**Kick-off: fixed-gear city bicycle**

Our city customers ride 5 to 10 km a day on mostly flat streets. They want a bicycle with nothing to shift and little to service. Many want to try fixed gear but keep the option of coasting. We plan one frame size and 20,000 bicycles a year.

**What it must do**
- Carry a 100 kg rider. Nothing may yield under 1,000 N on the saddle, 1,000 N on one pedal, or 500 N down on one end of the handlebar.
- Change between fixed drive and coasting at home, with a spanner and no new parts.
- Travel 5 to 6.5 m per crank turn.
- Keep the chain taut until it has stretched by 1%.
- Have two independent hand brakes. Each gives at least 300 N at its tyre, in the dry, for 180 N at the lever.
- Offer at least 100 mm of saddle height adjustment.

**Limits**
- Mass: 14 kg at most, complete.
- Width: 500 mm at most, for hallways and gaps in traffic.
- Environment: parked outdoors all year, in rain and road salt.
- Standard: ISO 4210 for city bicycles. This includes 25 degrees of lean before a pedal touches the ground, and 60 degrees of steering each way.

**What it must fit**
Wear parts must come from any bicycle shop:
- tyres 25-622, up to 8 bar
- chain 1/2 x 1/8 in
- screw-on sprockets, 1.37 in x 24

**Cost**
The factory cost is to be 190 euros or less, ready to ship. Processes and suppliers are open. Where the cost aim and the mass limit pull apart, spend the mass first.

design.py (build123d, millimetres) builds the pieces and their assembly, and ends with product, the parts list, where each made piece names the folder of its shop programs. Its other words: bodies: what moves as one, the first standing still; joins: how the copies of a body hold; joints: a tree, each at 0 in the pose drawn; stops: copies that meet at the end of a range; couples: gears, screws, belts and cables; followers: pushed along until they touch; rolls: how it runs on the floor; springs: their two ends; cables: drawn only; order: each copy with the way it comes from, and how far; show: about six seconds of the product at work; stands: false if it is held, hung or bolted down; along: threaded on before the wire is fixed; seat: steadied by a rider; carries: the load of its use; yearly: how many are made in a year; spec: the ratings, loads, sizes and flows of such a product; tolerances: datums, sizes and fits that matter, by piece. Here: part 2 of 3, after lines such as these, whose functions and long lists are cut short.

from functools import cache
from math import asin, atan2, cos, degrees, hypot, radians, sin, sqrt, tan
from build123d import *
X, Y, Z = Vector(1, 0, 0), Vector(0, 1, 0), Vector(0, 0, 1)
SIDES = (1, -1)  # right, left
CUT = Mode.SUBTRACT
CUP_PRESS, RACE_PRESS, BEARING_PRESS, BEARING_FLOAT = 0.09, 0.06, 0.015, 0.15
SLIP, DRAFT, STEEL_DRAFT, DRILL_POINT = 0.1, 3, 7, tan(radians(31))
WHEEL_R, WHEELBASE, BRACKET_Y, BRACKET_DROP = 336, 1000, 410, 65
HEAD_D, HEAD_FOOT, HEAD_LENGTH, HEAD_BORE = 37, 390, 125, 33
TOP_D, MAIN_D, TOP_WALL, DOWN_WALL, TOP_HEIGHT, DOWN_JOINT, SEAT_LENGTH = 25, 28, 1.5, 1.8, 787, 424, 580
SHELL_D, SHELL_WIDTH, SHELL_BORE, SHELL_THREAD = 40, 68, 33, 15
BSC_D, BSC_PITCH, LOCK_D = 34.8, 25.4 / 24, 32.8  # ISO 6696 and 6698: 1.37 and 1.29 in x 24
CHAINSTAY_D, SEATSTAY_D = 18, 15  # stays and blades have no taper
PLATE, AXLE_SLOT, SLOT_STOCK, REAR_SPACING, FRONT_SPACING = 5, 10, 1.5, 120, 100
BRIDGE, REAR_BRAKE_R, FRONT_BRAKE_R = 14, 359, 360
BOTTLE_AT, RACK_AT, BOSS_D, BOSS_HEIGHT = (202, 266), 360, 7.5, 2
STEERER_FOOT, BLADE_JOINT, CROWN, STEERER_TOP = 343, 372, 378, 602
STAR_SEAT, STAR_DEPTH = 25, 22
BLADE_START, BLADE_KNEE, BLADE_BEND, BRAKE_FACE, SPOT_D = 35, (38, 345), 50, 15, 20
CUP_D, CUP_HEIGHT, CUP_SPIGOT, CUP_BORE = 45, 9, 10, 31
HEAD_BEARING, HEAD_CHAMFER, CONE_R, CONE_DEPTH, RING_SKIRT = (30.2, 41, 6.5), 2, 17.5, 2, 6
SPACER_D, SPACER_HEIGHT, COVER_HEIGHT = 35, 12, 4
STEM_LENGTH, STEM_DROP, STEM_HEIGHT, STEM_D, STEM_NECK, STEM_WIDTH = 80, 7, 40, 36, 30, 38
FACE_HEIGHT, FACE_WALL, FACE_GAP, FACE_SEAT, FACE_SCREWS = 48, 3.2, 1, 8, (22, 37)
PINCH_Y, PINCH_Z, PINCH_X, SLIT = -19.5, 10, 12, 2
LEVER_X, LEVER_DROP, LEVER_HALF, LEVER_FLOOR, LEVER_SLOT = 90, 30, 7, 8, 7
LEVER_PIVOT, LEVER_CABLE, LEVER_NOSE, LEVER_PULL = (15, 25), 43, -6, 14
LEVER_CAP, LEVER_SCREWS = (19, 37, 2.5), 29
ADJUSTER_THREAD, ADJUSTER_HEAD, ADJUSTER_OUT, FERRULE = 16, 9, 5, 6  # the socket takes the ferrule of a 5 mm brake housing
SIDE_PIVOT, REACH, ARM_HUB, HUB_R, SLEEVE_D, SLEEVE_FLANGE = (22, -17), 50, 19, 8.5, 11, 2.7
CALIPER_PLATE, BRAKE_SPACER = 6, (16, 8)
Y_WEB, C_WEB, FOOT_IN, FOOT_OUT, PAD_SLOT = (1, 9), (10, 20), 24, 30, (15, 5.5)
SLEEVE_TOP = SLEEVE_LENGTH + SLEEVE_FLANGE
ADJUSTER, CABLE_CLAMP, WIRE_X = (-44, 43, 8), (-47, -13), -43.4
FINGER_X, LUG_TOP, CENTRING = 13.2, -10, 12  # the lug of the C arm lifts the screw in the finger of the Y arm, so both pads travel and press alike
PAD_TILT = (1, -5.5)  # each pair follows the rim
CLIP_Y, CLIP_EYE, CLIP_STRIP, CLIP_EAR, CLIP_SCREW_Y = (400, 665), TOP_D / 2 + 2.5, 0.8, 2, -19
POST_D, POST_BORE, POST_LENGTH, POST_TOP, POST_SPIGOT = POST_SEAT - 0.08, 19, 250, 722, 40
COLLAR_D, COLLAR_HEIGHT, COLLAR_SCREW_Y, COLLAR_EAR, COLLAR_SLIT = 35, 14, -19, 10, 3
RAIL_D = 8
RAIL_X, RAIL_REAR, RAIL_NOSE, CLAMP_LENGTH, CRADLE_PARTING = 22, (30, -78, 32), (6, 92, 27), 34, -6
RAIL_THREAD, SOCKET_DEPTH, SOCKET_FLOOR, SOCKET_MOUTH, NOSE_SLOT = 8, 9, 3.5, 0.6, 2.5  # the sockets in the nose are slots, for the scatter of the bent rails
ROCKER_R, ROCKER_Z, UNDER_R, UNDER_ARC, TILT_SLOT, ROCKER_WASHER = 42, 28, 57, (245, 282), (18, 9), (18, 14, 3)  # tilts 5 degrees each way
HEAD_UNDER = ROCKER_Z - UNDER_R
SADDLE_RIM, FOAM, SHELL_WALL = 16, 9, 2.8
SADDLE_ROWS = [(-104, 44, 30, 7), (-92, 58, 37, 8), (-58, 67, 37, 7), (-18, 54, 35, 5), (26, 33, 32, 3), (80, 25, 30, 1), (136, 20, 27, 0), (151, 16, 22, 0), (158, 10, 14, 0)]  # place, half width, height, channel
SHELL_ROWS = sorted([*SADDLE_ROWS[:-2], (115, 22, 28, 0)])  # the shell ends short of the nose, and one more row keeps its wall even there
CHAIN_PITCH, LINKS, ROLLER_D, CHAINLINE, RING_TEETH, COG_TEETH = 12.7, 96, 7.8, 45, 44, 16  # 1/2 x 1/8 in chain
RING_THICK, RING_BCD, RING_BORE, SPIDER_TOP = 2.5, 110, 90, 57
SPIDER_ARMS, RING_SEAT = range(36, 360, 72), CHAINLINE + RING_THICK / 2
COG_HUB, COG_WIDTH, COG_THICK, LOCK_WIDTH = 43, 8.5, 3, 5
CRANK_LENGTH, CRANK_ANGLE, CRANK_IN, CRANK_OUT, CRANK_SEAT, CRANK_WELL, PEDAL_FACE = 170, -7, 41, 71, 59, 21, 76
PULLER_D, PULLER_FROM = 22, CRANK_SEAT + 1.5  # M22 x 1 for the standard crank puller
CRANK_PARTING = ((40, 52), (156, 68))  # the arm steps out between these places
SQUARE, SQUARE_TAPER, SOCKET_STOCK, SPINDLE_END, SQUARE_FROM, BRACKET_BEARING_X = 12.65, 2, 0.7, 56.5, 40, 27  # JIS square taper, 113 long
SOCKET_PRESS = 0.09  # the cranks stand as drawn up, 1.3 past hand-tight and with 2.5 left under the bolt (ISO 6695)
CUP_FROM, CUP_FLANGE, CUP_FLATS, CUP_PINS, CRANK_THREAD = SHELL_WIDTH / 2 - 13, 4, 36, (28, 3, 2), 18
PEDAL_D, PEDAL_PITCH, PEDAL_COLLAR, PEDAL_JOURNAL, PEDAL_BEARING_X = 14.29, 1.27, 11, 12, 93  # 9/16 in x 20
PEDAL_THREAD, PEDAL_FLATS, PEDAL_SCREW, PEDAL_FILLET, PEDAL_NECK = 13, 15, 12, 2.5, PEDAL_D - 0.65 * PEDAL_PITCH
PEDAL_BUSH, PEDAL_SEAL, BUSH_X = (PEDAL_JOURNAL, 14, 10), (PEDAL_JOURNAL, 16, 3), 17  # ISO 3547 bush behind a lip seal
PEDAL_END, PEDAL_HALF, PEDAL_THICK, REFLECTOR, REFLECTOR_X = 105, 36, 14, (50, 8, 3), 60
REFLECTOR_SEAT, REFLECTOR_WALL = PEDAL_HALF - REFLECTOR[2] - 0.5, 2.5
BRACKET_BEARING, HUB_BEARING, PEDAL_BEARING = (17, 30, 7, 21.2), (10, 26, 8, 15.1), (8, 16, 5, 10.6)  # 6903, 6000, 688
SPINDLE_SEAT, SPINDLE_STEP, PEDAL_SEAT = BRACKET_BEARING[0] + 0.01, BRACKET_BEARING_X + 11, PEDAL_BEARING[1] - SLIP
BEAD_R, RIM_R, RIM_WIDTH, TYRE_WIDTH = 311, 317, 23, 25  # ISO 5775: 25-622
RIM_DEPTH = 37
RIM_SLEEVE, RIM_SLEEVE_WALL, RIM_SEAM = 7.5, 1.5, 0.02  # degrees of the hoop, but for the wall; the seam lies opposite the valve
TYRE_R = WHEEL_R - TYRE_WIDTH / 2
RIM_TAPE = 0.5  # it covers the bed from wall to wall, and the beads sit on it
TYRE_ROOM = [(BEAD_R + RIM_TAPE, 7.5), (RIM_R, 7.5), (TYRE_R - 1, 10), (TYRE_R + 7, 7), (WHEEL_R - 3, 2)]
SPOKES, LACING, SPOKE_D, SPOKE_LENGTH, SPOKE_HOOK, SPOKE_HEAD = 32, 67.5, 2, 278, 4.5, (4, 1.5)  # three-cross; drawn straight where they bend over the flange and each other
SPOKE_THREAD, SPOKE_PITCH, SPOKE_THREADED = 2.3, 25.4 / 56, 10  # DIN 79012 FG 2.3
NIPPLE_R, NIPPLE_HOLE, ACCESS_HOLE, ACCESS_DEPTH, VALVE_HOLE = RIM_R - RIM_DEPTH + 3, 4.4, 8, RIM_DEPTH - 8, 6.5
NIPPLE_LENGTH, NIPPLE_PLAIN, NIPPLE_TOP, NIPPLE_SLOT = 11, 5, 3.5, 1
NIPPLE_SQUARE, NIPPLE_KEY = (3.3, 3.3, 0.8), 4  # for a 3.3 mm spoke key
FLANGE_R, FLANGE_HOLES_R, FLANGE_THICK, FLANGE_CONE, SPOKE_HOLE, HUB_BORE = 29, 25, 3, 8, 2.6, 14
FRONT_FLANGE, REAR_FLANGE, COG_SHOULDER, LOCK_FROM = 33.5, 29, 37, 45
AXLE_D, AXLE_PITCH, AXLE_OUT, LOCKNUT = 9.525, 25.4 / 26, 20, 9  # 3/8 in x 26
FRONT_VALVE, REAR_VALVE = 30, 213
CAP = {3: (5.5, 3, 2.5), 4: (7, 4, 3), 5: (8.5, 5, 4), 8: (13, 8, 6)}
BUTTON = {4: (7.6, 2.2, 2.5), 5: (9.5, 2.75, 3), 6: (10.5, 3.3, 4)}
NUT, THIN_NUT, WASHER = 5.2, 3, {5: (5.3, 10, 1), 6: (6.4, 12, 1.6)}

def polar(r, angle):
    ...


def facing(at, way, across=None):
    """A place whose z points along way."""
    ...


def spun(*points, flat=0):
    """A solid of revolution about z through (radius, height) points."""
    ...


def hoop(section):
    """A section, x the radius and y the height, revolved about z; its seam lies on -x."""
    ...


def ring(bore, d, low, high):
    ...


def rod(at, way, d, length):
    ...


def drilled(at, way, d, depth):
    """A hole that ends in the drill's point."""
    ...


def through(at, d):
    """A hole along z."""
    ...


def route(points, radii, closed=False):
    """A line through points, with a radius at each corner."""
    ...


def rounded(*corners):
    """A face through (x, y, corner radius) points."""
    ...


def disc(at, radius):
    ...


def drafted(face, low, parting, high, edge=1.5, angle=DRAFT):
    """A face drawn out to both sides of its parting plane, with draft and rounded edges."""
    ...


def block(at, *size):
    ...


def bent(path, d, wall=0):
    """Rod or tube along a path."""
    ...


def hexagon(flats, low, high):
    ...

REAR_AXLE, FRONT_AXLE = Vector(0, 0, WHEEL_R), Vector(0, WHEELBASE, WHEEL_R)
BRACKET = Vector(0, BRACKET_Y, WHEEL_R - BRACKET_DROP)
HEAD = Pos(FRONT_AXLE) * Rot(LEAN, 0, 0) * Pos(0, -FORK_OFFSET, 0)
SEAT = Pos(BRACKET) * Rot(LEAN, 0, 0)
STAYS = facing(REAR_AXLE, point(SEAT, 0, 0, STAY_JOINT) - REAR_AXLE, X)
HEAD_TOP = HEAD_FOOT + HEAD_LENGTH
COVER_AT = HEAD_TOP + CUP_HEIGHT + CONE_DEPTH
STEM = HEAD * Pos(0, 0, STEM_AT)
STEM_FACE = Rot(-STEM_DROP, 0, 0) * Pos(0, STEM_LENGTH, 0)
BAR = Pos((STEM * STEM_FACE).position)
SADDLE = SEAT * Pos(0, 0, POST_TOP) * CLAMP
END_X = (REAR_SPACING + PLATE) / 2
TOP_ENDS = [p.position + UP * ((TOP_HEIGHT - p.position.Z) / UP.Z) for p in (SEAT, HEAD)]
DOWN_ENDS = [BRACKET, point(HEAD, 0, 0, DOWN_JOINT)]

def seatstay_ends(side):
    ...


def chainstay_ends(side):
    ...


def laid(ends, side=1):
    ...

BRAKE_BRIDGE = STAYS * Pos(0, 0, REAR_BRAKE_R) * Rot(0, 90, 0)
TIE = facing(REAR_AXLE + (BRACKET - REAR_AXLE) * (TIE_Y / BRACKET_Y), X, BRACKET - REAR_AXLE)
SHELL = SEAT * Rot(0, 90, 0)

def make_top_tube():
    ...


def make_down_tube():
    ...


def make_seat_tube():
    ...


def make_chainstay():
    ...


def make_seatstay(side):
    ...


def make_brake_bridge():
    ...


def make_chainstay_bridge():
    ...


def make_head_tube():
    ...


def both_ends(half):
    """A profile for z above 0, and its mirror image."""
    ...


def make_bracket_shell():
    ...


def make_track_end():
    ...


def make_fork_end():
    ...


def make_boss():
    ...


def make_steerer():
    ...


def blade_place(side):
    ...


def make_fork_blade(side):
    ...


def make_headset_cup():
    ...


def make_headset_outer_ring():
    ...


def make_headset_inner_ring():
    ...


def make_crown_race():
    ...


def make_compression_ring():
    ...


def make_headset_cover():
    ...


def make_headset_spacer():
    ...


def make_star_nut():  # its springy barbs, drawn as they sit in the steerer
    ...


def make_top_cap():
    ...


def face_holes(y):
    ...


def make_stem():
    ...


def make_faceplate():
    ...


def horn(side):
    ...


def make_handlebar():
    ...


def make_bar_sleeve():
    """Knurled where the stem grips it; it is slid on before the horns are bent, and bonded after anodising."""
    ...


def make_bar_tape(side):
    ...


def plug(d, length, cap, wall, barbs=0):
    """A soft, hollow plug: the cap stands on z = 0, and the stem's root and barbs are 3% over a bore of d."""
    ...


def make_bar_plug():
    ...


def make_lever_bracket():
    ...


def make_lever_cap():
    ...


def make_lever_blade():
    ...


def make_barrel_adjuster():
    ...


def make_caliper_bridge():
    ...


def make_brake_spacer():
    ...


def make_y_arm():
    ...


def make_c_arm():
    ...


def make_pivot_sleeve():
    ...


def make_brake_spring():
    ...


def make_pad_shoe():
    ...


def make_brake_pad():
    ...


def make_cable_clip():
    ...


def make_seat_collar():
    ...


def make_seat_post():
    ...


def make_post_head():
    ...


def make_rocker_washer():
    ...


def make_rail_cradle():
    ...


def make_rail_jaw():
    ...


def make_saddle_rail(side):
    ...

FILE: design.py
@cache
def saddle_dome(foam=0, wall=0):
    """The saddle's outside, the skin under its foam, or that under the shell's wall; z = 0 is its rim. The inner skins are open at the back."""
    rows = SHELL_ROWS if foam else SADDLE_ROWS
    with BuildPart() as body:
        for k, (y, half, high, channel) in enumerate(rows):
            tail, nose = k == 0, k == len(rows) - 1
            half, high = half - foam * (1.4 if k == 1 else 0.6) - wall, high - foam - wall
            with BuildSketch(Plane((0, y - tail * (foam + wall) / 6 - nose * wall, 0), X, (0, -1, 0.06 * tail - 0.03 * nose))):
                with BuildLine():
                    for s in SIDES:
                        Bezier((s * half, 0), (s * 0.96 * half, 0.9 * high), (s * 0.3 * half, high + 1.6 * channel), (s * 0.25 * half, high - channel), (0, high - channel))
                    Line((-half, 0), (half, 0))
                make_face()
        loft()
    return body.part


def make_saddle_pad():
    with BuildPart() as body:
        add(saddle_dome())
        add(saddle_dome(FOAM), mode=CUT)
    return body.part


SOCKETS = [Vector(side * x, y, z - SADDLE_RIM) for x, y, z in (RAIL_REAR, RAIL_NOSE) for side in SIDES]
SOCKET_SLOTS = list(zip(SOCKETS, (0, 0, NOSE_SLOT, NOSE_SLOT)))


def saddle_room():
    """The hollow under the shell, round the sockets for the rails."""
    r, screw, low = RAIL_D / 2, 2.25, -SOCKET_DEPTH
    with BuildPart() as body:
        add(saddle_dome(FOAM, SHELL_WALL))
        for at, slot in SOCKET_SLOTS:
            add(Pos(at) * spun((r + SOCKET_MOUTH, low), (r + 3, low), (r + 3.6, 16), (0, 16), (0, SOCKET_FLOOR), (screw, SOCKET_FLOOR), (screw, 0), (r + SLIP, 0), (r + 2 * SLIP, low + 2), flat=slot), mode=CUT)
    return body.part


def screw_wells():
    return [Pos(at) * spun((0, SOCKET_FLOOR), (4.4, SOCKET_FLOOR), (4.6, 15), (0, 15), flat=slot) for at, slot in SOCKET_SLOTS]


def shell_dome():
    return saddle_dome(FOAM).split(Plane((0, SADDLE_ROWS[0][0] + 1, 0), z_dir=(0, 1, -0.05)))


def make_saddle_shell():
    with BuildPart() as body:
        add(shell_dome())
        add(saddle_room(), mode=CUT)
        add(screw_wells(), mode=CUT)
    return body.part


# ---------------------------------------------------------------- drive
def bracket_cup(*outside):
    """The bearing's outer ring bears on the floor."""
    _, d, width, _ = BRACKET_BEARING
    top, seat, floor = SHELL_WIDTH / 2 + CUP_FLANGE, d / 2, BRACKET_BEARING_X + width
    return spun((seat + 0.3, CUP_FROM), (BSC_D / 2, CUP_FROM), *outside, (9, top), (9, floor + 1), (13, floor + 1), (13, floor), (seat, floor), (seat, CUP_FROM + 0.5))


def make_right_bracket_cup():
    face, r = SHELL_WIDTH / 2, BSC_D / 2
    with BuildPart() as body:
        add(bracket_cup((r, face - 2), (r - 0.7, face - 2), (r - 0.7, face), (20, face), (20, face + CUP_FLANGE - 0.5), (19.5, face + CUP_FLANGE)))
        with Locations((0, 0, face)), GridLocations(CUP_FLATS + 10, 0, 2, 1):
            Box(10, 50, 10, mode=CUT)
    return body.part


CUP_PIN_HOLES = [((side * CUP_PINS[0] / 2, 0, SHELL_WIDTH / 2 + CUP_FLANGE), -Z, *CUP_PINS[1:]) for side in SIDES]


def make_left_bracket_cup():
    """It has no flange: a pin spanner turns it in until the end play is gone, and the lockring holds it there."""
    with BuildPart() as body:
        add(bracket_cup((BSC_D / 2, SHELL_WIDTH / 2 + CUP_FLANGE)))
        add([drilled(*hole) for hole in CUP_PIN_HOLES], mode=CUT)
    return body.part


def square_at(z):
    return SQUARE + 2 * (SPINDLE_END - z) * tan(radians(SQUARE_TAPER))


def make_spindle():
    seat, step = SPINDLE_SEAT / 2, SPINDLE_STEP
    with BuildPart() as body:
        add(both_ends([(0, SPINDLE_END - CRANK_THREAD), (4, SPINDLE_END - CRANK_THREAD), (4, SPINDLE_END), (7.5, SPINDLE_END), (8, SPINDLE_END - 0.5), (8, step + 1), (seat, step),
                       (seat, BRACKET_BEARING_X), (10, BRACKET_BEARING_X)]))
        with BuildPart(mode=Mode.PRIVATE) as flat:
            with BuildSketch(Plane.XZ):
                add(rounded((square_at(SPINDLE_END + 6) / 2, SPINDLE_END + 6, 0), (square_at(SQUARE_FROM - 5) / 2, SQUARE_FROM - 5, 4), (20, SQUARE_FROM - 5, 0), (20, SPINDLE_END + 6, 0)))
            extrude(amount=10, both=True)
        for end in (0, 180):
            for turn in range(0, 360, 90):
                add(Rot(end, 0, turn) * flat.part, mode=CUT)
    return body.part


def forged_arm(*rows):
    """An arm along x through rows of (place, half width, inner face, parting, outer face)."""
    with BuildPart() as body:
        for x, half, low, parting, high in rows:
            top, foot = half - 0.3 * (high - parting), half - 0.15 * (parting - low)
            with BuildSketch(Plane.YZ.offset(x)):
                add(rounded((half, parting, 0), (top, high, 3), (-top, high, 3), (-half, parting, 0), (-foot, low, 2), (foot, low, 2)))
        loft(ruled=True)
    return body.part


def square_socket(stock=0):
    with BuildPart() as body:
        for z, more in ((CRANK_IN, 1), (CRANK_SEAT + 1, 2)):
            with BuildSketch(Plane.XY.offset(z)):
                side = square_at(z) - SOCKET_PRESS - 2 * more * stock
                RectangleRounded(side, side, 2, rotation=45)
        loft()
    return body.part


def crank_forging(spider):
    """x along the arm, z outward from the bicycle's middle; the die leaves stock in the square taper."""
    (x0, z0), (x1, z1) = CRANK_PARTING
    boss, eye = drafted(disc((0, 0), 17.5), CRANK_IN, z0, CRANK_OUT, 3), drafted(disc((CRANK_LENGTH, 0), 13), 61, z1, PEDAL_FACE + 1, 2)
    arm = forged_arm((0, 16, 46, z0, 69), (x0, 14.3, 47, z0, 66.5), (x1, 11.8, 61.5, z1, 75.5), (CRANK_LENGTH, 11.8, 61.5, z1, 75.5))
    with BuildPart() as body:
        add([boss, arm, eye])
        if spider:
            leg = forged_arm((13, 9.8, 47.5, z0, 66), (30, 8.5, 48, z0, 62), (RING_BCD / 2, 7, 48.5, z0, SPIDER_TOP - 1.5))
            with PolarLocations(0, 5, SPIDER_ARMS[0]):
                add(leg + drafted(disc((RING_BCD / 2, 0), 8.5), RING_SEAT - 1, z0, SPIDER_TOP, 0.8))
        add(square_socket(SOCKET_STOCK), mode=CUT)
    return body.part


def make_crank(spider):
    pedal = Pos(CRANK_LENGTH, 0, PEDAL_FACE) * spun((0, -20), (PEDAL_D / 2, -20), (PEDAL_D / 2, -0.4), (PEDAL_D / 2 + 0.4, 0), (15, 0), (15, 5), (0, 5))
    seat = spun((0, RING_SEAT - 5), (10, RING_SEAT - 5), (10, RING_SEAT), (5, RING_SEAT), (5, CRANK_OUT), (0, CRANK_OUT))
    with BuildPart() as body:
        add(crank_forging(spider))
        add([square_socket(), rod(Z * CRANK_SEAT, Z, CRANK_WELL, 15), rod(Z * PULLER_FROM, Z, PULLER_D, 15)], mode=CUT)
        add([pedal, *[Pos(polar(RING_BCD / 2, angle)) * seat for angle in SPIDER_ARMS if spider]], mode=CUT)
    return body.part


def pitch_radius(teeth):
    return CHAIN_PITCH / 2 / sin(radians(180 / teeth))


def sprocket_outline(teeth):
    """A roller's seat lies on +x; the flanks open 25 degrees to each side."""
    r, seat, flank = pitch_radius(teeth), ROLLER_D / 2 + 0.05, radians(25)
    root = r - seat / sin(flank)
    wide = (r + 3 - root) * tan(flank)
    return [(*tuple(Vector(x, y).rotate(Axis.Z, k * 360 / teeth))[:2], corner) for k in range(teeth) for x, y, corner in ((r + 3, -wide, 0.8), (root, 0, seat), (r + 3, wide, 0.8))]


def ring_windows():
    window = [(59, -18, 4), (74, -34, 4), (84, 0, 70), (74, 34, 4), (59, 18, 4)]
    return [[(*tuple(Vector(x, y).rotate(Axis.Z, angle + 36))[:2], r) for x, y, r in window] for angle in SPIDER_ARMS]


def make_chainring():
    bolt_holes = [disc(polar(RING_BCD / 2, angle), 5) for angle in SPIDER_ARMS]
    with BuildPart() as body:
        with BuildSketch():
            add(rounded(*sprocket_outline(RING_TEETH)))
            add([disc((0, 0), RING_BORE / 2), *bolt_holes, *[rounded(*window) for window in ring_windows()]], mode=CUT)
        extrude(amount=RING_THICK)
    return body.part


def make_cog(bore=BSC_D):
    with BuildPart() as body:
        with BuildSketch():
            add(rounded(*sprocket_outline(COG_TEETH)))
        extrude(amount=-COG_THICK)
        with BuildSketch():
            Circle(COG_HUB / 2)
        extrude(amount=-COG_WIDTH)
        Hole(bore / 2)
    return body.part


def make_lockring(bore, width):
    with BuildPart() as body:
        with BuildSketch():
            Circle(COG_HUB / 2)
            with PolarLocations(COG_HUB / 2, 4):
                RectangleRounded(4, 5, 0.8, mode=CUT)
            Circle(bore / 2, mode=CUT)
        extrude(amount=width)
    return body.part


def make_freewheel():
    with BuildPart() as body:
        with BuildSketch(Plane.XY.offset(CHAINLINE - COG_SHOULDER)):
            add(rounded(*sprocket_outline(COG_TEETH)))
        extrude(amount=COG_THICK / 2, both=True)
        add(spun((0, 0), (25, 0), (26, 1), (26, 13), (25, 14), (23, 14), (23, 15), (0, 15)))
        Hole(BSC_D / 2)
    return body.part

def chain_pins():
    """The pins' places (y, z), starting in a seat of the chainring, and the angle of one on the freewheel."""
    big, small, line = pitch_radius(RING_TEETH), pitch_radius(COG_TEETH), BRACKET - REAR_AXLE
    aim, wrap = degrees(atan2(line.Z, line.Y)), 90 + degrees(asin((big - small) / line.length))
    on_big, on_small = wrap / 180 * RING_TEETH, (1 - wrap / 180) * COG_TEETH
    free = (LINKS - on_big - on_small) / 2
    front = lambda t: Vector(BRACKET.Y, BRACKET.Z) + polar(big, aim - wrap + t * 360 / RING_TEETH)
    rear = lambda t: Vector(0, WHEEL_R) + polar(small, aim + wrap + t * 360 / COG_TEETH)
    first, pins = (CRANK_ANGLE - aim + wrap) * RING_TEETH / 360 % 1, []
    for t in (first + k for k in range(LINKS)):
        if t < on_big:
            pins.append(front(t))
        elif (t := t - on_big) < free:
            pins.append(front(on_big) + (rear(0) - front(on_big)) * (t / free))
        elif (t := t - free) < on_small:
            pins.append(rear(t))
            phase = aim + wrap + t * 360 / COG_TEETH
        else:
            pins.append(rear(on_small) + (front(0) - rear(on_small)) * ((t - on_small) / free))
    return pins, phase


def make_chain():
    pins, inside = chain_pins()[0], 1.65
    with BuildSketch() as inner:
        SlotCenterToCenter(CHAIN_PITCH, 8.6)
    with BuildSketch() as outer:
        SlotCenterToCenter(CHAIN_PITCH, 8)
    parts = [rod(pin - Z * inside, Z, ROLLER_D, 2 * inside) for pin in pins]
    for k, (a, b) in enumerate(zip(pins, pins[1:] + pins[:1])):
        link, low = (inner, outer)[k % 2].face(), inside + k % 2
        parts += [Solid.extrude(facing((a + b) / 2 + Z * z, Z, b - a) * link, Z) for z in (low, -low - 1)]
    return parts[0].fuse(*parts[1:])


PEDAL_TIP = PEDAL_BEARING_X + PEDAL_BEARING[2] - 0.3


def pedal_spindle_section(stock=0):
    """As headed, with stock to grind; the thread is rolled on the neck, and both sides of the collar end in a fillet."""
    neck, r, seat, collar = PEDAL_NECK / 2, PEDAL_JOURNAL / 2 - 0.02 + stock, PEDAL_BEARING[0] / 2 + stock, PEDAL_COLLAR - 0.3
    return rounded((0, -PEDAL_THREAD, 0), (neck, -PEDAL_THREAD, 0), (neck, 0, 0.8), (9, 0, 0), (9, collar, 0), (r, collar, PEDAL_FILLET), (r, 32, 0), (5, 60, 0), (5, PEDAL_BEARING_X, 0),
                   (seat, PEDAL_BEARING_X, 0), (seat, PEDAL_TIP, 0), (0, PEDAL_TIP, 0))


def make_pedal_spindle():
    with BuildPart() as body:
        add([hoop(pedal_spindle_section()), ring(0, PEDAL_D, -PEDAL_THREAD, -1.5)])
        add(ring(0, 5, PEDAL_TIP - PEDAL_SCREW, PEDAL_TIP), mode=CUT)
        with Locations((0, 0, PEDAL_COLLAR / 2)), GridLocations(PEDAL_FLATS + 10, 0, 2, 1):
            Box(10, 20, PEDAL_COLLAR + 2, mode=CUT)
    return body.part


def pedal_cores(stock=0):
    """What the four slides form, each with the way that it leaves: the bore from both ends, and the reflectors' seats. stock is left in the bearing's seat."""
    r, floor = PEDAL_JOURNAL / 2 + 0.25, BUSH_X + PEDAL_BUSH[2]
    seat, seal, bush = PEDAL_SEAT / 2, (PEDAL_SEAL[1] - SLIP) / 2, (PEDAL_BUSH[1] - SLIP) / 2
    inner = spun((0, -40), (10.5, -40), (10.5, PEDAL_COLLAR), (seal + 0.3, PEDAL_COLLAR), (seal, BUSH_X - PEDAL_SEAL[2]), (seal, BUSH_X), (bush, BUSH_X), (bush, floor), (0, floor))
    outer = spun((0, floor), (r, floor), (r + 0.65, PEDAL_BEARING_X), (seat - stock, PEDAL_BEARING_X), (seat - stock / 2, PEDAL_END), (11, PEDAL_END), (11, 150), (0, 150))
    with BuildPart() as recess:
        with BuildSketch(Plane.XY.offset(REFLECTOR_SEAT)):
            Rectangle(REFLECTOR[0] + 1.6, REFLECTOR[1] + 0.4)
        extrude(amount=50)
        with Locations((0, 0, REFLECTOR_SEAT - 1)), GridLocations(REFLECTOR[0] - 1.9, 0, 2, 1):
            Box(2, 4.4, 2 * REFLECTOR_WALL)
    return [(Rot(0, 90, 0) * inner, "-X"), (Rot(0, 90, 0) * outer, "+X"), (Pos(REFLECTOR_X, 0) * Rot(-90, 0, 0) * recess.part, "+Y"), (Pos(REFLECTOR_X, 0) * Rot(90, 0, 0) * recess.part, "-Y")]


def pedal_platform():
    """x along the spindle, z up."""
    half, y, rib, back = PEDAL_THICK / 2, PEDAL_HALF, REFLECTOR_X, REFLECTOR_SEAT - REFLECTOR_WALL
    edge = [(PEDAL_COLLAR + 1, 12, 4), (28, y, 6), (PEDAL_END - 1, y, 7)]
    windows = [rounded(*[(x, s * w, r) for x, w, r in window]) for s in SIDES for window in (
        [(PEDAL_COLLAR + 5, 2, 0), (PEDAL_COLLAR + 5, 11, 2), (28.5, back, 3), (rib - 1.5, back, 2), (rib - 1.5, 2, 0)],
        [(rib + 1.5, 2, 0), (rib + 1.5, back, 2), (87, back, 2), (90, y - 4, 2), (PEDAL_END - 5, y - 4, 3), (PEDAL_END - 5, 2, 0)])]
    barrel = Rot(0, 90, 0) * spun((0, PEDAL_COLLAR), (10.3, PEDAL_COLLAR), (9.5, 30), (9.5, PEDAL_BEARING_X - 8), (10.5, PEDAL_BEARING_X - 2), (10.5, PEDAL_END), (0, PEDAL_END))
    pins = [Solid.make_cone(1.4, 1.1, 2, Plane((x, w * (y - 2), s * half), z_dir=Z * s)) for x in range(34, 100, 20) for w in SIDES for s in SIDES]
    with BuildPart() as body:
        add(drafted(rounded(*edge, *[(x, -w, r) for x, w, r in reversed(edge)]), -half, 0, half, 0, 1.5))
        add([drafted(window, -half, 0, half, 0, -1.5) for window in windows], mode=CUT)
        add([barrel, *pins])
    return body.part


def make_pedal(stock=0):
    with BuildPart() as body:
        add(pedal_platform())
        add([core for core, _ in pedal_cores(stock)], mode=CUT)
    return body.part


def make_pedal_cap():
    return plug(PEDAL_SEAT, 3.5, 19, 1.5)


def make_pedal_seal():
    bore, d, width = PEDAL_SEAL
    lip = bore / 2 - 0.05
    return spun((d / 2, 0), (d / 2, width), (lip + 0.6, width), (lip, 0.8), (lip, 0.4), (lip + 0.5, 0.4), (lip + 1.1, width - 0.8), (d / 2 - 0.7, width - 0.8), (d / 2 - 0.7, 0))


def make_reflector():
    """A sealed lens with its prisms inside; a hook at each end snaps through the pedal's wall"""
    length, width, thick = REFLECTOR
    x, z = length / 2, -REFLECTOR_WALL - 0.05
    with BuildPart() as body:
        with BuildSketch():
            RectangleRounded(length, width, 0.8)
        extrude(amount=thick)
        with GridLocations(length - 3, 0, 2, 1):
            Box(1, width, 2 * (thick - 1), mode=CUT)
        with BuildSketch(Plane.XZ):
            Polygon((x - 1, 0), (x - 1, z - 2), (x - 0.4, z - 2), (x + 0.5, z), (x, z), (x, 0), align=None)
            mirror(about=Plane.YZ)
        extrude(amount=2, both=True)
    return body.part


# ---------------------------------------------------------------- wheels
def hub_forging(flange, spacing, waist, boss):
    """The waist and the flanges' inner faces stay as forged."""
    end, slope = spacing / 2 - LOCKNUT + 1.5, tan(radians(FLANGE_CONE))
    inner = lambda r: flange - FLANGE_THICK / 2 + (r - FLANGE_HOLES_R) * slope
    rim, outer = FLANGE_R + 1.5, flange + FLANGE_THICK / 2 + 1.2
    half = [(waist + 2, inner(waist + 2), 7), (rim, inner(rim), 1.2), (rim, outer, 1.2), (boss, outer + 1.3, 2), (boss, end, 1.5), (0, end + 2, 0)]
    with BuildPart() as body:
        add(hoop(rounded((waist, 0, 150), *half, *[(r, -z, c) for r, z, c in reversed(half)])))
    return body.part


def front_hub_forging():
    return hub_forging(FRONT_FLANGE, FRONT_SPACING, 9.5, 18)


def rear_hub_forging():
    return hub_forging(REAR_FLANGE, REAR_SPACING, 11.5, 22)


def hub_profile(flange, spacing, nose):
    """The turned outline: bearing seats, noses and the flanges' outer faces."""
    end, seat = spacing / 2 - LOCKNUT, (HUB_BEARING[1] - BEARING_PRESS) / 2
    floor = end - HUB_BEARING[2] - BEARING_FLOAT
    return both_ends([(HUB_BORE / 2, floor - 1.5), (10.5, floor - 1.5), (10.5, floor), (seat, floor), (seat, end - 0.4), (seat + 0.4, end), *nose,
                      (nose[-1][0], flange + FLANGE_THICK / 2), (FLANGE_R, flange + FLANGE_THICK / 2)])


def front_hub_profile():
    end = FRONT_SPACING / 2 - LOCKNUT
    return hub_profile(FRONT_FLANGE, FRONT_SPACING, [(16, end), (16.5, end - 0.5)])


def rear_hub_profile():
    lock, cog = LOCK_D / 2, BSC_D / 2
    return hub_profile(REAR_FLANGE, REAR_SPACING, [(lock, REAR_SPACING / 2 - LOCKNUT), (lock, LOCK_FROM + 2), (lock - 0.7, LOCK_FROM + 2), (lock - 0.7, LOCK_FROM), (cog, LOCK_FROM),
                                                   (cog, COG_SHOULDER + 2), (cog - 0.7, COG_SHOULDER + 2), (cog - 0.7, COG_SHOULDER), (20.5, COG_SHOULDER)])


def lacing():
    """For each spoke: its angle at the rim, its flange, its angle there, and 1 if its elbow lies outside."""
    for k in range(SPOKES):
        angle, out = (k + 0.5) * 360 / SPOKES, SIDES[k // 2 % 2]
        yield angle, SIDES[k % 2], angle + out * LACING, out


def flange_holes(flange):
    return [(polar(FLANGE_HOLES_R, angle) + Z * side * (flange + FLANGE_THICK / 2), -Z * side, SPOKE_HOLE, 5) for _, side, angle, _ in lacing()]


def hub(forging, profile, flange):
    with BuildPart() as body:
        add(forging)
        add(profile, mode=Mode.INTERSECT)
        add([rod(*hole) for hole in flange_holes(flange)], mode=CUT)
    return body.part


def make_front_hub():
    return hub(front_hub_forging(), front_hub_profile(), FRONT_FLANGE)


def make_rear_hub():
    return hub(rear_hub_forging(), rear_hub_profile(), REAR_FLANGE)


def make_axle(spacing):
    face, end, seat = spacing / 2 - LOCKNUT, spacing / 2 + AXLE_OUT, HUB_BEARING[0] / 2
    shoulder = face - HUB_BEARING[2]
    return both_ends([(0, end), (AXLE_D / 2, end), (AXLE_D / 2, face - 2), (seat, face - 2.5), (seat, shoulder), (6, shoulder)])


def make_axle_locknut():
    with BuildPart() as body:
        add(ring(0, 14, 0, 2.5))
        add(hexagon(17, 2.5, LOCKNUT))
        Hole(AXLE_D / 2)
    return body.part


def make_track_nut():
    with BuildPart() as body:
        add(spun((0, 0), (10, 0), (10, 3), (8, 4), (0, 4)))
        add(hexagon(15, 4, 14))
        Hole(AXLE_D / 2)
    return body.part


def rim_outline():
    """Corners of the rim's section, (radius, across, corner radius): its outside and its cavity."""
    half, tip = RIM_WIDTH / 2, RIM_R - RIM_DEPTH
    outside = [(tip, 3.6, 0), (tip + 1.5, 5.3, 0), (tip + 15, half, 50), (RIM_R, half, 0), (RIM_R, half - 2.5, 0), (RIM_R - 2, half - 2.5, 0), (RIM_R - 2, half - 1.5, 0),
               (BEAD_R, half - 1.5, 0), (BEAD_R, 7, 0), (BEAD_R - 2.5, 4, 0)]
    cavity = [(tip + 3.5, 4.2, 0), (tip + 10, 7.5, 0), (tip + 18, 9.5, 0), (BEAD_R - 7, half - 1.4, 0), (BEAD_R - 1.3, half - 1.4, 0), (BEAD_R - 1.3, 7.5, 0), (BEAD_R - 3.8, 4.5, 0)]
    return [side + [(r, -z, c) for r, z, c in reversed(side)] for side in (outside, cavity)]


def rim_holes():
    """Each nipple's hole in line with its spoke, the wider one that lets it in, and the valve's."""
    holes = []
    for angle, side, hub_angle, _ in lacing():
        seat = polar(NIPPLE_R, angle)
        way = (polar(FLANGE_HOLES_R, hub_angle) + Z * side * (FRONT_FLANGE + REAR_FLANGE) / 2 - seat).normalized()
        holes.append((seat - way * ACCESS_DEPTH, way, ACCESS_HOLE, ACCESS_DEPTH - (ACCESS_HOLE - NIPPLE_HOLE) / 2 * DRILL_POINT))
    return holes, (X * BEAD_R, -X, VALVE_HOLE, RIM_DEPTH)


def rim_arc(section, start, angle):
    """A section revolved from start degrees past the seam."""
    return Solid.revolve(Rot(0, 0, start) * (Plane((0, 0, 0), -X, Y) * section), angle, Axis.Z)


def rim_sleeve_section():
    cavity = rounded(*rim_outline()[1]).outer_wire()
    outside, inside = (cavity.offset_2d(-d, Kind.INTERSECTION) for d in (SLIP, SLIP + RIM_SLEEVE_WALL))
    return Face(outside, [inside])


def make_rim_sleeve():
    """It is bonded into both ends of the hoop, which is sprung open for it, and keeps them in line."""
    return rim_arc(rim_sleeve_section(), -RIM_SLEEVE / 2, RIM_SLEEVE)


def make_rim():
    (outside, cavity), (holes, valve), deep = rim_outline(), rim_holes(), ACCESS_DEPTH
    stepped = spun((0, 0), (ACCESS_HOLE / 2, 0), (ACCESS_HOLE / 2, holes[0][3]), (NIPPLE_HOLE / 2, deep), (NIPPLE_HOLE / 2, deep + 6), (0, deep + 6))
    with BuildPart() as body:
        add(rim_arc(Face(rounded(*outside).outer_wire(), [rounded(*cavity).outer_wire()]), RIM_SEAM / 2, 360 - RIM_SEAM))
        add([rod(*valve), *[facing(at, way) * stepped for at, way, _, _ in holes]], mode=CUT)
    return body.part


def spoke_path():
    return route([(SPOKE_HOOK + SPOKE_HEAD[1], 0, 0), (0, 0, 0), (0, 0, SPOKE_LENGTH)], [SPOKE_D])


def make_spoke():
    with BuildPart() as body:
        add(bent(spoke_path(), SPOKE_D))
        add([rod((SPOKE_HOOK, 0, 0), X, *SPOKE_HEAD), rod(Z * SPOKE_LENGTH, -Z, SPOKE_THREAD, SPOKE_THREADED)])
    return body.part


def make_nipple():
    """z = 0 is where its cone bears on the edge of the rim's hole."""
    tip, key = -NIPPLE_LENGTH, NIPPLE_KEY - NIPPLE_LENGTH
    with BuildPart() as body:
        add(spun((0, key), (2, key), (2, -0.16), (3, 0.84), (3, NIPPLE_TOP), (0, NIPPLE_TOP)))
        with BuildSketch(Plane.XY.offset(tip)):
            RectangleRounded(*NIPPLE_SQUARE)
        extrude(amount=NIPPLE_KEY)
        add([through((0, 0), SPOKE_THREAD), rod(Z * tip, Z, SPOKE_THREAD + SLIP, NIPPLE_PLAIN), block((0, 0, NIPPLE_TOP), 8, NIPPLE_SLOT, 2)], mode=CUT)
    return body.part


def spoke_places(flange):
    """(spoke, nipple) for each spoke: the head bears on one face of the flange, and the nipple in its seat."""
    places = []
    for angle, side, hub_angle, out in lacing():
        seat, radial = polar(NIPPLE_R, angle), polar(1, hub_angle)
        normal = Z * side if out < 0 else radial * sin(radians(FLANGE_CONE)) - Z * side * cos(radians(FLANGE_CONE))
        hole = radial * FLANGE_HOLES_R + Z * side * flange
        hook, elbow = -Z * side * out, hole
        for _ in range(4):
            way = (seat - elbow).normalized()
            hook = (hook - way * way.dot(hook)).normalized()
            head = (FLANGE_THICK / 2 * abs(normal.Z) + SPOKE_HEAD[0] / 2 * normal.cross(hook).length) / normal.dot(hook)
            elbow = hole - hook * (SPOKE_HOOK - head)
        places.append((facing(elbow, way, hook), facing(seat, way, hook)))
    return places


def make_tyre():
    half, r = RIM_WIDTH / 2, TYRE_WIDTH / 2
    on_casing = lambda angle: Vector(TYRE_R, 0) + polar(r, angle)
    with BuildSketch() as casing:
        with BuildLine() as side:
            Polyline((WHEEL_R - 3, 0), *TYRE_ROOM[::-1], (BEAD_R + RIM_TAPE, half - 1.5), (RIM_R - 2, half - 1.5), (RIM_R - 2, half - 2.5), (RIM_R, half - 2.5), (RIM_R, half - 1))
            ThreePointArc((RIM_R, half - 1), on_casing(90), on_casing(62))
            Line(on_casing(62), on_casing(30))
            ThreePointArc(on_casing(30), on_casing(15), (WHEEL_R, 0))
            mirror(about=Plane.XZ)
        make_face()
    sipes = [Rot(0, s * 46, 0) * Pos(r, 0, 0) * Rot(s * 45, 0, 0) * block((0, 0, 0), 2.4, 1.4, 7.5) for s in SIDES]
    with BuildPart() as body:
        add(hoop(casing.face()))
        add([Pos(polar(TYRE_R, angle)) * Rot(0, 0, angle) * sipe for angle in range(3, 360, 6) for sipe in sipes], mode=CUT)
    return body.part


def make_rim_tape():
    half = [(BEAD_R, RIM_WIDTH / 2 - 1.5), (BEAD_R, 7), (BEAD_R - 2.5, 4)]
    bed = half + [(r, -z) for r, z in reversed(half)]
    with BuildPart() as body:
        add(spun(*bed, *[(r + RIM_TAPE, z) for r, z in reversed(bed)]))
        add(rod(*rim_holes()[1]), mode=CUT)
    return body.part


def make_inner_tube():
    valve = spun((0, -2), (3, -2), (3, 46), (3.2, 46), (3.2, 51), (2, 58), (0, 58))
    with BuildPart() as body:
        add([spun(*TYRE_ROOM, *[(r, -z) for r, z in reversed(TYRE_ROOM)]), facing(X * BEAD_R, -X) * valve])
    return body.part


# ---------------------------------------------------------------- standard parts
def make_screw(d, length, head, button=False):
    across, high, key = head
    crown = [(across / 2, 0.15 * high), (0.42 * across, 0.55 * high), (0.22 * across + 0.3, high)] if button else [(across / 2, 0.9 * high), (0.45 * across, high)]
    with BuildPart() as body:
        add(spun((0, -length), (0.4 * d, -length), (d / 2, 0.1 * d - length), (d / 2, 0), (across / 2, 0), *crown, (0, high)))
        add(hexagon(key, 0.45 * high, high), mode=CUT)
    return body.part


def make_cap_screw(d, length):
    return make_screw(d, length, CAP[d])


def make_button_screw(d, length):
    return make_screw(d, length, BUTTON[d], True)


def make_brake_bolt(length):
    with BuildPart() as body:
        add(hexagon(10, 0, 4))
        add(spun((0, -length), (2.4, -length), (3, 0.6 - length), (3, 0), (0, 0)))
    return body.part


def make_top_cap_screw():
    with BuildPart() as body:
        add(spun((0, -30), (3, -30), (3, -3.7), (6.7, 0), (0, 0)))
        add(hexagon(4, -2.5, 0), mode=CUT)
    return body.part


def make_centring_screw():
    with BuildPart() as body:
        add(spun((0, -CENTRING), (1.55, -CENTRING), (2, 0.5 - CENTRING), (2, 0), (0, 0)))
        add(hexagon(2, -2.5, 0), mode=CUT)
    return body.part


def make_nut(height, collar=0, d=6, flats=10):
    with BuildPart() as body:
        add(hexagon(flats, 0, height))
        if collar:
            add(ring(0, 9.4, height, height + collar))
        Hole(d / 2)
    return body.part


def make_washer(d):
    return ring(*WASHER[d][:2], 0, WASHER[d][2])


def make_inner_ring(bearing):
    bore, _, width, split_d = bearing
    r = bore / 2
    return spun((r + 0.3, 0), (split_d / 2, 0), (split_d / 2, width), (r + 0.3, width), (r, width - 0.3), (r, 0.3))


def make_outer_ring(bearing):
    _, d, width, split_d = bearing
    r = d / 2
    return spun((split_d / 2, 0), (r - 0.3, 0), (r, 0.3), (r, width - 0.3), (r - 0.3, width), (split_d / 2, width))


def make_ring_nut():
    return spun((4, -1.2), (6, -1.2), (6, 0), (4.95, 0), (4.95, 11), (4, 11))


def make_lever_pin():
    return ring(0, 5, 0, 2 * LEVER_HALF)


# ---------------------------------------------------------------- places of the copies
def outward(at, side, across=Y):
    """z points out along an axle, on that side."""
    return facing(at, X * side, across)


def up_head(height, flip=False):
    return HEAD * Pos(0, 0, height) * Rot(0, 180 * flip, 0)


WHEELS = [Pos(axle) * Rot(0, 90, 0) * Rot(0, 0, valve) for axle, valve in ((FRONT_AXLE, FRONT_VALVE), (REAR_AXLE, REAR_VALVE))]
AXLE_ENDS = [outward(axle, side) * Pos(0, 0, spacing / 2) for axle, spacing in ((FRONT_AXLE, FRONT_SPACING), (REAR_AXLE, REAR_SPACING)) for side in SIDES]
CRANKS = [outward(BRACKET, side, (Y * side).rotate(Axis.X, CRANK_ANGLE)) for side in SIDES]
PEDAL_AXES = [crank * Pos(CRANK_LENGTH, 0, PEDAL_FACE) for crank in CRANKS]
PEDALS = [Pos(axis.position) * Rot(0, 0, 90 - 90 * side) for axis, side in zip(PEDAL_AXES, SIDES)]
LEVERS = [BAR * Rot(-LEVER_DROP, 0, 0) * Rot(0, 90 - 90 * side, 0) * Pos(LEVER_X, 0, 0) for side in SIDES]
BRAKE_MOUNTS = [HEAD * facing((0, BRAKE_FACE, FRONT_BRAKE_R), Y, -X), STAYS * facing((0, -BRIDGE / 2, REAR_BRAKE_R), -Y, X)]
BRAKE_BACKS = [mount * Pos(0, 0, -thick) * Rot(180, 0, 0) for mount, thick in zip(BRAKE_MOUNTS, (2 * BRAKE_FACE, BRIDGE))]
CALIPERS = [mount * Pos(0, 0, BRAKE_SPACER[1] + CALIPER_PLATE) for mount in BRAKE_MOUNTS]

PADS = [caliper * Pos(side * FOOT_IN, -REACH, ARM_HUB / 2) * Rot(-tilt, 0, 0) * facing((0, 0, 0), -X * side, Z) for caliper, tilt in zip(CALIPERS, PAD_TILT) for side in (-1, 1)]
ADJUSTER_SEATS = [lever * facing((LEVER_NOSE, LEVER_CABLE, 0), -X) for lever in LEVERS] + [caliper * facing(ADJUSTER, Y) for caliper in CALIPERS]
CABLE_SEATS = [caliper * facing((*CABLE_CLAMP, C_WEB[0] - 0.5), -Z) for caliper in CALIPERS]
BOSSES = [laid(DOWN_ENDS) * facing((0, -MAIN_D / 2, z), -Y) for z in BOTTLE_AT] + [laid(seatstay_ends(s), s) * facing((SEATSTAY_D / 2, 0, RACK_AT), X) for s in SIDES]
CLIPS = [facing((0, y, TOP_HEIGHT), -Y, X) for y in CLIP_Y]
COLLAR = SEAT * Pos(0, 0, SEAT_LENGTH - COLLAR_HEIGHT / 2)
CENTRING_TIP = Vector(FINGER_X, LUG_TOP - (sum(C_WEB) / 2 - sum(Y_WEB) / 2 - 1.55) * tan(radians(DRAFT)), sum(Y_WEB) / 2)  # on the lug's drafted face

if __name__ == "__main__":
    def copies(piece, places):
        return [place * piece for place in places]

    laced = [(wheel * spoke, wheel * nipple) for wheel, flange in zip(WHEELS, (FRONT_FLANGE, REAR_FLANGE)) for spoke, nipple in spoke_places(flange)]
    cups = [up_head(HEAD_FOOT, True), up_head(HEAD_TOP)]
    head_bearings = [cup * Pos(0, 0, CUP_HEIGHT - HEAD_BEARING[2]) for cup in cups]
    hub_bearings = [end * Pos(0, 0, -LOCKNUT - HUB_BEARING[2]) for end in AXLE_ENDS]
    bracket_bearings = [crank * Pos(0, 0, BRACKET_BEARING_X) for crank in CRANKS]
    pedal_bearings = [axis * Pos(0, 0, PEDAL_BEARING_X) for axis in PEDAL_AXES]
    ring_bolts = [CRANKS[0] * Pos(polar(RING_BCD / 2, angle)) for angle in SPIDER_ARMS]
    pad_washers = [pad * Pos(0, 0, FOOT_IN - FOOT_OUT) * Rot(180, 0, 0) for pad in PADS]
    stem_screws = [STEM * facing((s * PINCH_X, PINCH_Y, s * PINCH_Z), X * s) for s in SIDES] + [STEM * facing(at, STEM_FACE.position) for at in face_holes(FACE_SEAT)]
    cog_face = outward(REAR_AXLE, -1) * Pos(0, 0, COG_SHOULDER + COG_WIDTH)
    pedal_spindle = make_pedal_spindle()
    assembly = Compound(children=[
        up_head(HEAD_FOOT) * make_head_tube(),  # Head tube-1
        laid(TOP_ENDS) * make_top_tube(),  # Top tube-1
        laid(DOWN_ENDS) * make_down_tube(),  # Down tube-1
        SEAT * make_seat_tube(),  # Seat tube-1
        SHELL * make_bracket_shell(),  # Bracket shell-1
        *copies(make_chainstay(), [laid(chainstay_ends(s), s) for s in SIDES]),  # Chainstay
        laid(seatstay_ends(1), 1) * make_seatstay(1),  # Right seatstay-1
        laid(seatstay_ends(-1), -1) * make_seatstay(-1),  # Left seatstay-1
        BRAKE_BRIDGE * make_brake_bridge(),  # Brake bridge-1
        TIE * make_chainstay_bridge(),  # Chainstay bridge-1
        *copies(make_track_end(), [outward(REAR_AXLE + X * s * END_X, 1) for s in SIDES]),  # Track end
        *copies(make_boss(), BOSSES),  # Boss
        *copies(make_button_screw(5, 8), [b * Pos(0, 0, BOSS_HEIGHT) for b in BOSSES]),  # Boss screw
        up_head(STEERER_FOOT) * make_steerer(),  # Steerer-1
        blade_place(1) * make_fork_blade(1),  # Right fork blade-1
        blade_place(-1) * make_fork_blade(-1),  # Left fork blade-1
        *copies(make_fork_end(), [blade_place(s) * outward(X * (FRONT_SPACING + PLATE) / 2, 1) for s in SIDES]),  # Fork end
        *copies(make_headset_cup(), cups),  # Headset cup
        *copies(make_headset_outer_ring(), head_bearings),  # Headset outer ring
        *copies(make_headset_inner_ring(), head_bearings),  # Headset inner ring
        up_head(CROWN) * make_crown_race(),  # Crown race-1
        up_head(HEAD_TOP + CUP_HEIGHT) * make_compression_ring(),  # Compression ring-1
        up_head(COVER_AT) * make_headset_cover(),  # Headset cover-1
        *copies(make_headset_spacer(), [up_head(COVER_AT + COVER_HEIGHT + k * SPACER_HEIGHT) for k in range(3)]),  # Headset spacer
        up_head(STEERER_TOP - STAR_DEPTH) * make_star_nut(),  # Star nut-1
        STEM * Pos(0, 0, STEM_HEIGHT / 2) * make_top_cap(),  # Top cap-1
        STEM * Pos(0, 0, STEM_HEIGHT / 2 + 4) * make_top_cap_screw(),  # Top cap screw-1
        STEM * make_stem(),  # Stem-1
        STEM * STEM_FACE * make_faceplate(),  # Faceplate-1
        *copies(make_cap_screw(5, 20), stem_screws + [COLLAR * facing((COLLAR_EAR, COLLAR_SCREW_Y, 0), X)]),  # Clamp screw
        BAR * make_handlebar(),  # Handlebar-1
        BAR * Rot(0, 90, 0) * make_bar_sleeve(),  # Bar sleeve-1
        BAR * make_bar_tape(1),  # Right bar tape-1
        BAR * make_bar_tape(-1),  # Left bar tape-1
        *copies(make_bar_plug(), [BAR * facing(horn(s)[2], horn(s)[2] - horn(s)[1]) for s in SIDES]),  # Bar plug
        *copies(make_lever_bracket(), LEVERS),  # Lever bracket
        *copies(make_lever_blade(), LEVERS),  # Lever blade
        *copies(make_lever_pin(), [p * Pos(*LEVER_PIVOT, -LEVER_HALF) for p in LEVERS]),  # Lever pin
        *copies(make_lever_cap(), [p * Rot(0, 0, 180) for p in LEVERS]),  # Lever cap
        *copies(make_cap_screw(4, 16), [p * facing((0, -FACE_SEAT, s * LEVER_SCREWS / 2), -Y) for p in LEVERS for s in SIDES]),  # Lever screw
        *copies(make_barrel_adjuster(), [p * Pos(0, 0, ADJUSTER_OUT) for p in ADJUSTER_SEATS]),  # Barrel adjuster
        *copies(make_nut(THIN_NUT), ADJUSTER_SEATS),  # Adjuster nut
        *copies(make_caliper_bridge(), [p * Pos(0, 0, -CALIPER_PLATE) for p in CALIPERS]),  # Caliper bridge
        *copies(make_y_arm(), CALIPERS),  # Y arm
        *copies(make_c_arm(), CALIPERS),  # C arm
        *copies(make_pivot_sleeve(), [p * Pos(at) for p in CALIPERS for at in ((0, 0), SIDE_PIVOT)]),  # Pivot sleeve
        *copies(make_brake_spring(), CALIPERS),  # Brake spring
        CALIPERS[0] * Pos(0, 0, SLEEVE_TOP) * make_brake_bolt(75),  # Front brake bolt, thread lock-1
        CALIPERS[1] * Pos(0, 0, SLEEVE_TOP) * make_brake_bolt(60),  # Rear brake bolt, thread lock-1
        *copies(make_button_screw(6, 30), [p * Pos(*SIDE_PIVOT, SLEEVE_TOP + WASHER[6][2]) for p in CALIPERS]),  # Pivot screw, thread lock
        *copies(make_brake_spacer(), BRAKE_MOUNTS),  # Brake spacer
        *copies(make_washer(6), [p * Pos(*SIDE_PIVOT, SLEEVE_TOP) for p in CALIPERS]),  # Pivot washer
        *copies(make_nut(NUT, 1.8), BRAKE_BACKS),  # Brake nut
        *copies(make_centring_screw(), [p * facing(CENTRING_TIP + Y * CENTRING, Y) for p in CALIPERS]),  # Centring screw, thread lock
        *copies(make_pad_shoe(), PADS),  # Pad shoe
        *copies(make_brake_pad(), PADS),  # Brake pad
        *copies(make_washer(5), pad_washers + CABLE_SEATS),  # Arm washer
        *copies(make_button_screw(5, 12), [p * Pos(0, 0, WASHER[5][2]) for p in pad_washers + CABLE_SEATS]),  # Arm screw
        *copies(make_cable_clip(), CLIPS),  # Cable clip
        *copies(make_cap_screw(3, 8), [p * facing((CLIP_EAR, CLIP_SCREW_Y, 0), X) for p in CLIPS]),  # Clip screw
        *copies(make_nut(2.4, d=3, flats=5.5), [p * facing((-CLIP_EAR, CLIP_SCREW_Y, 0), -X) for p in CLIPS]),  # Clip nut
        COLLAR * make_seat_collar(),  # Seat collar-1
        SEAT * Pos(0, 0, POST_TOP) * make_seat_post(),  # Seat post-1
        SEAT * Pos(0, 0, POST_TOP) * make_post_head(),  # Post head-1
        SADDLE * make_rail_cradle(),  # Rail cradle-1
        SADDLE * make_rail_jaw(),  # Rail jaw-1
        SADDLE * make_rocker_washer(),  # Rocker washer-1
        SADDLE * facing((0, 0, HEAD_UNDER - ROCKER_WASHER[2]), -Z) * make_cap_screw(8, 45),  # Saddle screw-1
        SADDLE * make_saddle_rail(1),  # Right saddle rail-1
        SADDLE * make_saddle_rail(-1),  # Left saddle rail-1
        SADDLE * Pos(0, 0, SADDLE_RIM) * make_saddle_shell(),  # Saddle shell-1
        *copies(make_button_screw(4, 10), [SADDLE * Pos(at + Z * (SADDLE_RIM + SOCKET_FLOOR)) for at in SOCKETS]),  # Rail screw, thread lock
        SADDLE * Pos(0, 0, SADDLE_RIM) * make_saddle_pad(),  # Saddle pad-1
        CRANKS[0] * make_right_bracket_cup(),  # Right bracket cup-1
        CRANKS[1] * make_left_bracket_cup(),  # Left bracket cup-1
        CRANKS[1] * Pos(0, 0, SHELL_WIDTH / 2) * make_lockring(BSC_D, CUP_FLANGE),  # Bracket lockring-1
        *copies(make_outer_ring(BRACKET_BEARING), bracket_bearings),  # Bracket outer ring
        *copies(make_inner_ring(BRACKET_BEARING), bracket_bearings),  # Bracket inner ring
        CRANKS[0] * Rot(0, 0, 45) * make_spindle(),  # Spindle-1
        CRANKS[0] * make_crank(True),  # Right crank-1
        CRANKS[1] * make_crank(False),  # Left crank-1
        *copies(make_screw(8, 15, (18, 6, 8)), [p * Pos(0, 0, CRANK_SEAT) for p in CRANKS]),  # Crank bolt
        CRANKS[0] * Pos(0, 0, CHAINLINE - RING_THICK / 2) * make_chainring(),  # Chainring-1
        *copies(make_ring_nut(), [p * Pos(0, 0, CHAINLINE - RING_THICK / 2) for p in ring_bolts]),  # Chainring nut
        *copies(make_screw(8, 10, (12, 1.8, 5)), [p * Pos(0, 0, SPIDER_TOP) for p in ring_bolts]),  # Chainring bolt
        PEDAL_AXES[0] * pedal_spindle,  # Right pedal spindle-1
        PEDAL_AXES[1] * pedal_spindle,  # Left pedal spindle-1
        *copies(make_pedal(), PEDALS),  # Pedal
        *copies(make_outer_ring(PEDAL_BEARING), pedal_bearings),  # Pedal outer ring
        *copies(make_inner_ring(PEDAL_BEARING), pedal_bearings),  # Pedal inner ring
        *copies(ring(*PEDAL_BUSH[:2], 0, PEDAL_BUSH[2]), [p * Pos(0, 0, BUSH_X) for p in PEDAL_AXES]),  # Pedal bush
        *copies(make_pedal_seal(), [p * Pos(0, 0, BUSH_X - PEDAL_SEAL[2]) for p in PEDAL_AXES]),  # Pedal seal
        *copies(make_washer(5), [p * Pos(0, 0, PEDAL_BEARING[2]) for p in pedal_bearings]),  # Pedal washer
        *copies(make_button_screw(5, 8), [p * Pos(0, 0, PEDAL_BEARING[2] + WASHER[5][2]) for p in pedal_bearings]),  # Pedal screw, thread lock
        *copies(make_pedal_cap(), [p * Pos(0, 0, PEDAL_END) for p in PEDAL_AXES]),  # Pedal cap
        *copies(make_reflector(), [p * facing((REFLECTOR_X, s * REFLECTOR_SEAT, 0), Y * s, X) for p in PEDALS for s in SIDES]),  # Reflector
        outward(X * CHAINLINE, 1) * make_chain(),  # Chain-1
        outward(REAR_AXLE + X * COG_SHOULDER, 1) * Rot(0, 0, chain_pins()[1]) * make_freewheel(),  # Freewheel-1
        cog_face * make_cog(),  # Fixed cog-1
        cog_face * make_lockring(LOCK_D, LOCK_WIDTH),  # Lockring-1
        WHEELS[0] * make_front_hub(),  # Front hub-1
        WHEELS[1] * make_rear_hub(),  # Rear hub-1
        WHEELS[0] * make_axle(FRONT_SPACING),  # Front axle-1
        WHEELS[1] * make_axle(REAR_SPACING),  # Rear axle-1
        *copies(make_outer_ring(HUB_BEARING), hub_bearings),  # Hub outer ring
        *copies(make_inner_ring(HUB_BEARING), hub_bearings),  # Hub inner ring
        *copies(make_axle_locknut(), [p * Pos(0, 0, -LOCKNUT) for p in AXLE_ENDS]),  # Axle locknut
        *copies(make_track_nut(), [p * Pos(0, 0, PLATE) for p in AXLE_ENDS]),  # Track nut
        *copies(make_rim(), WHEELS),  # Rim
        *copies(make_rim_sleeve(), WHEELS),  # Rim sleeve
        *copies(make_spoke(), [spoke for spoke, _ in laced]),  # Spoke
        *copies(make_nipple(), [nipple for _, nipple in laced]),  # Nipple
        *copies(make_rim_tape(), WHEELS),  # Rim tape
        *copies(make_inner_tube(), WHEELS),  # Inner tube
        *copies(make_tyre(), WHEELS),  # Tyre
    ])


# ---------------------------------------------------------------- the product
STEEL, FREE, ALLOY = "structural steel S355", "free-cutting steel 11SMnPb30", "aluminium 6061-T6"
PAINT, ANODISED, BLACK, ZINC = "#1b1b1c paint", "#141415 anodised", "#1c1c1d plastic", "zinc steel"


def made(material, finish, *names, **more):
    return {name: {"folder": name.lower().replace(" ", "_"), "material": material, "finish": finish, **more} for name in names}


def bought(what, *names, **more):
    return {name: {"bought": what, **more} for name in names}
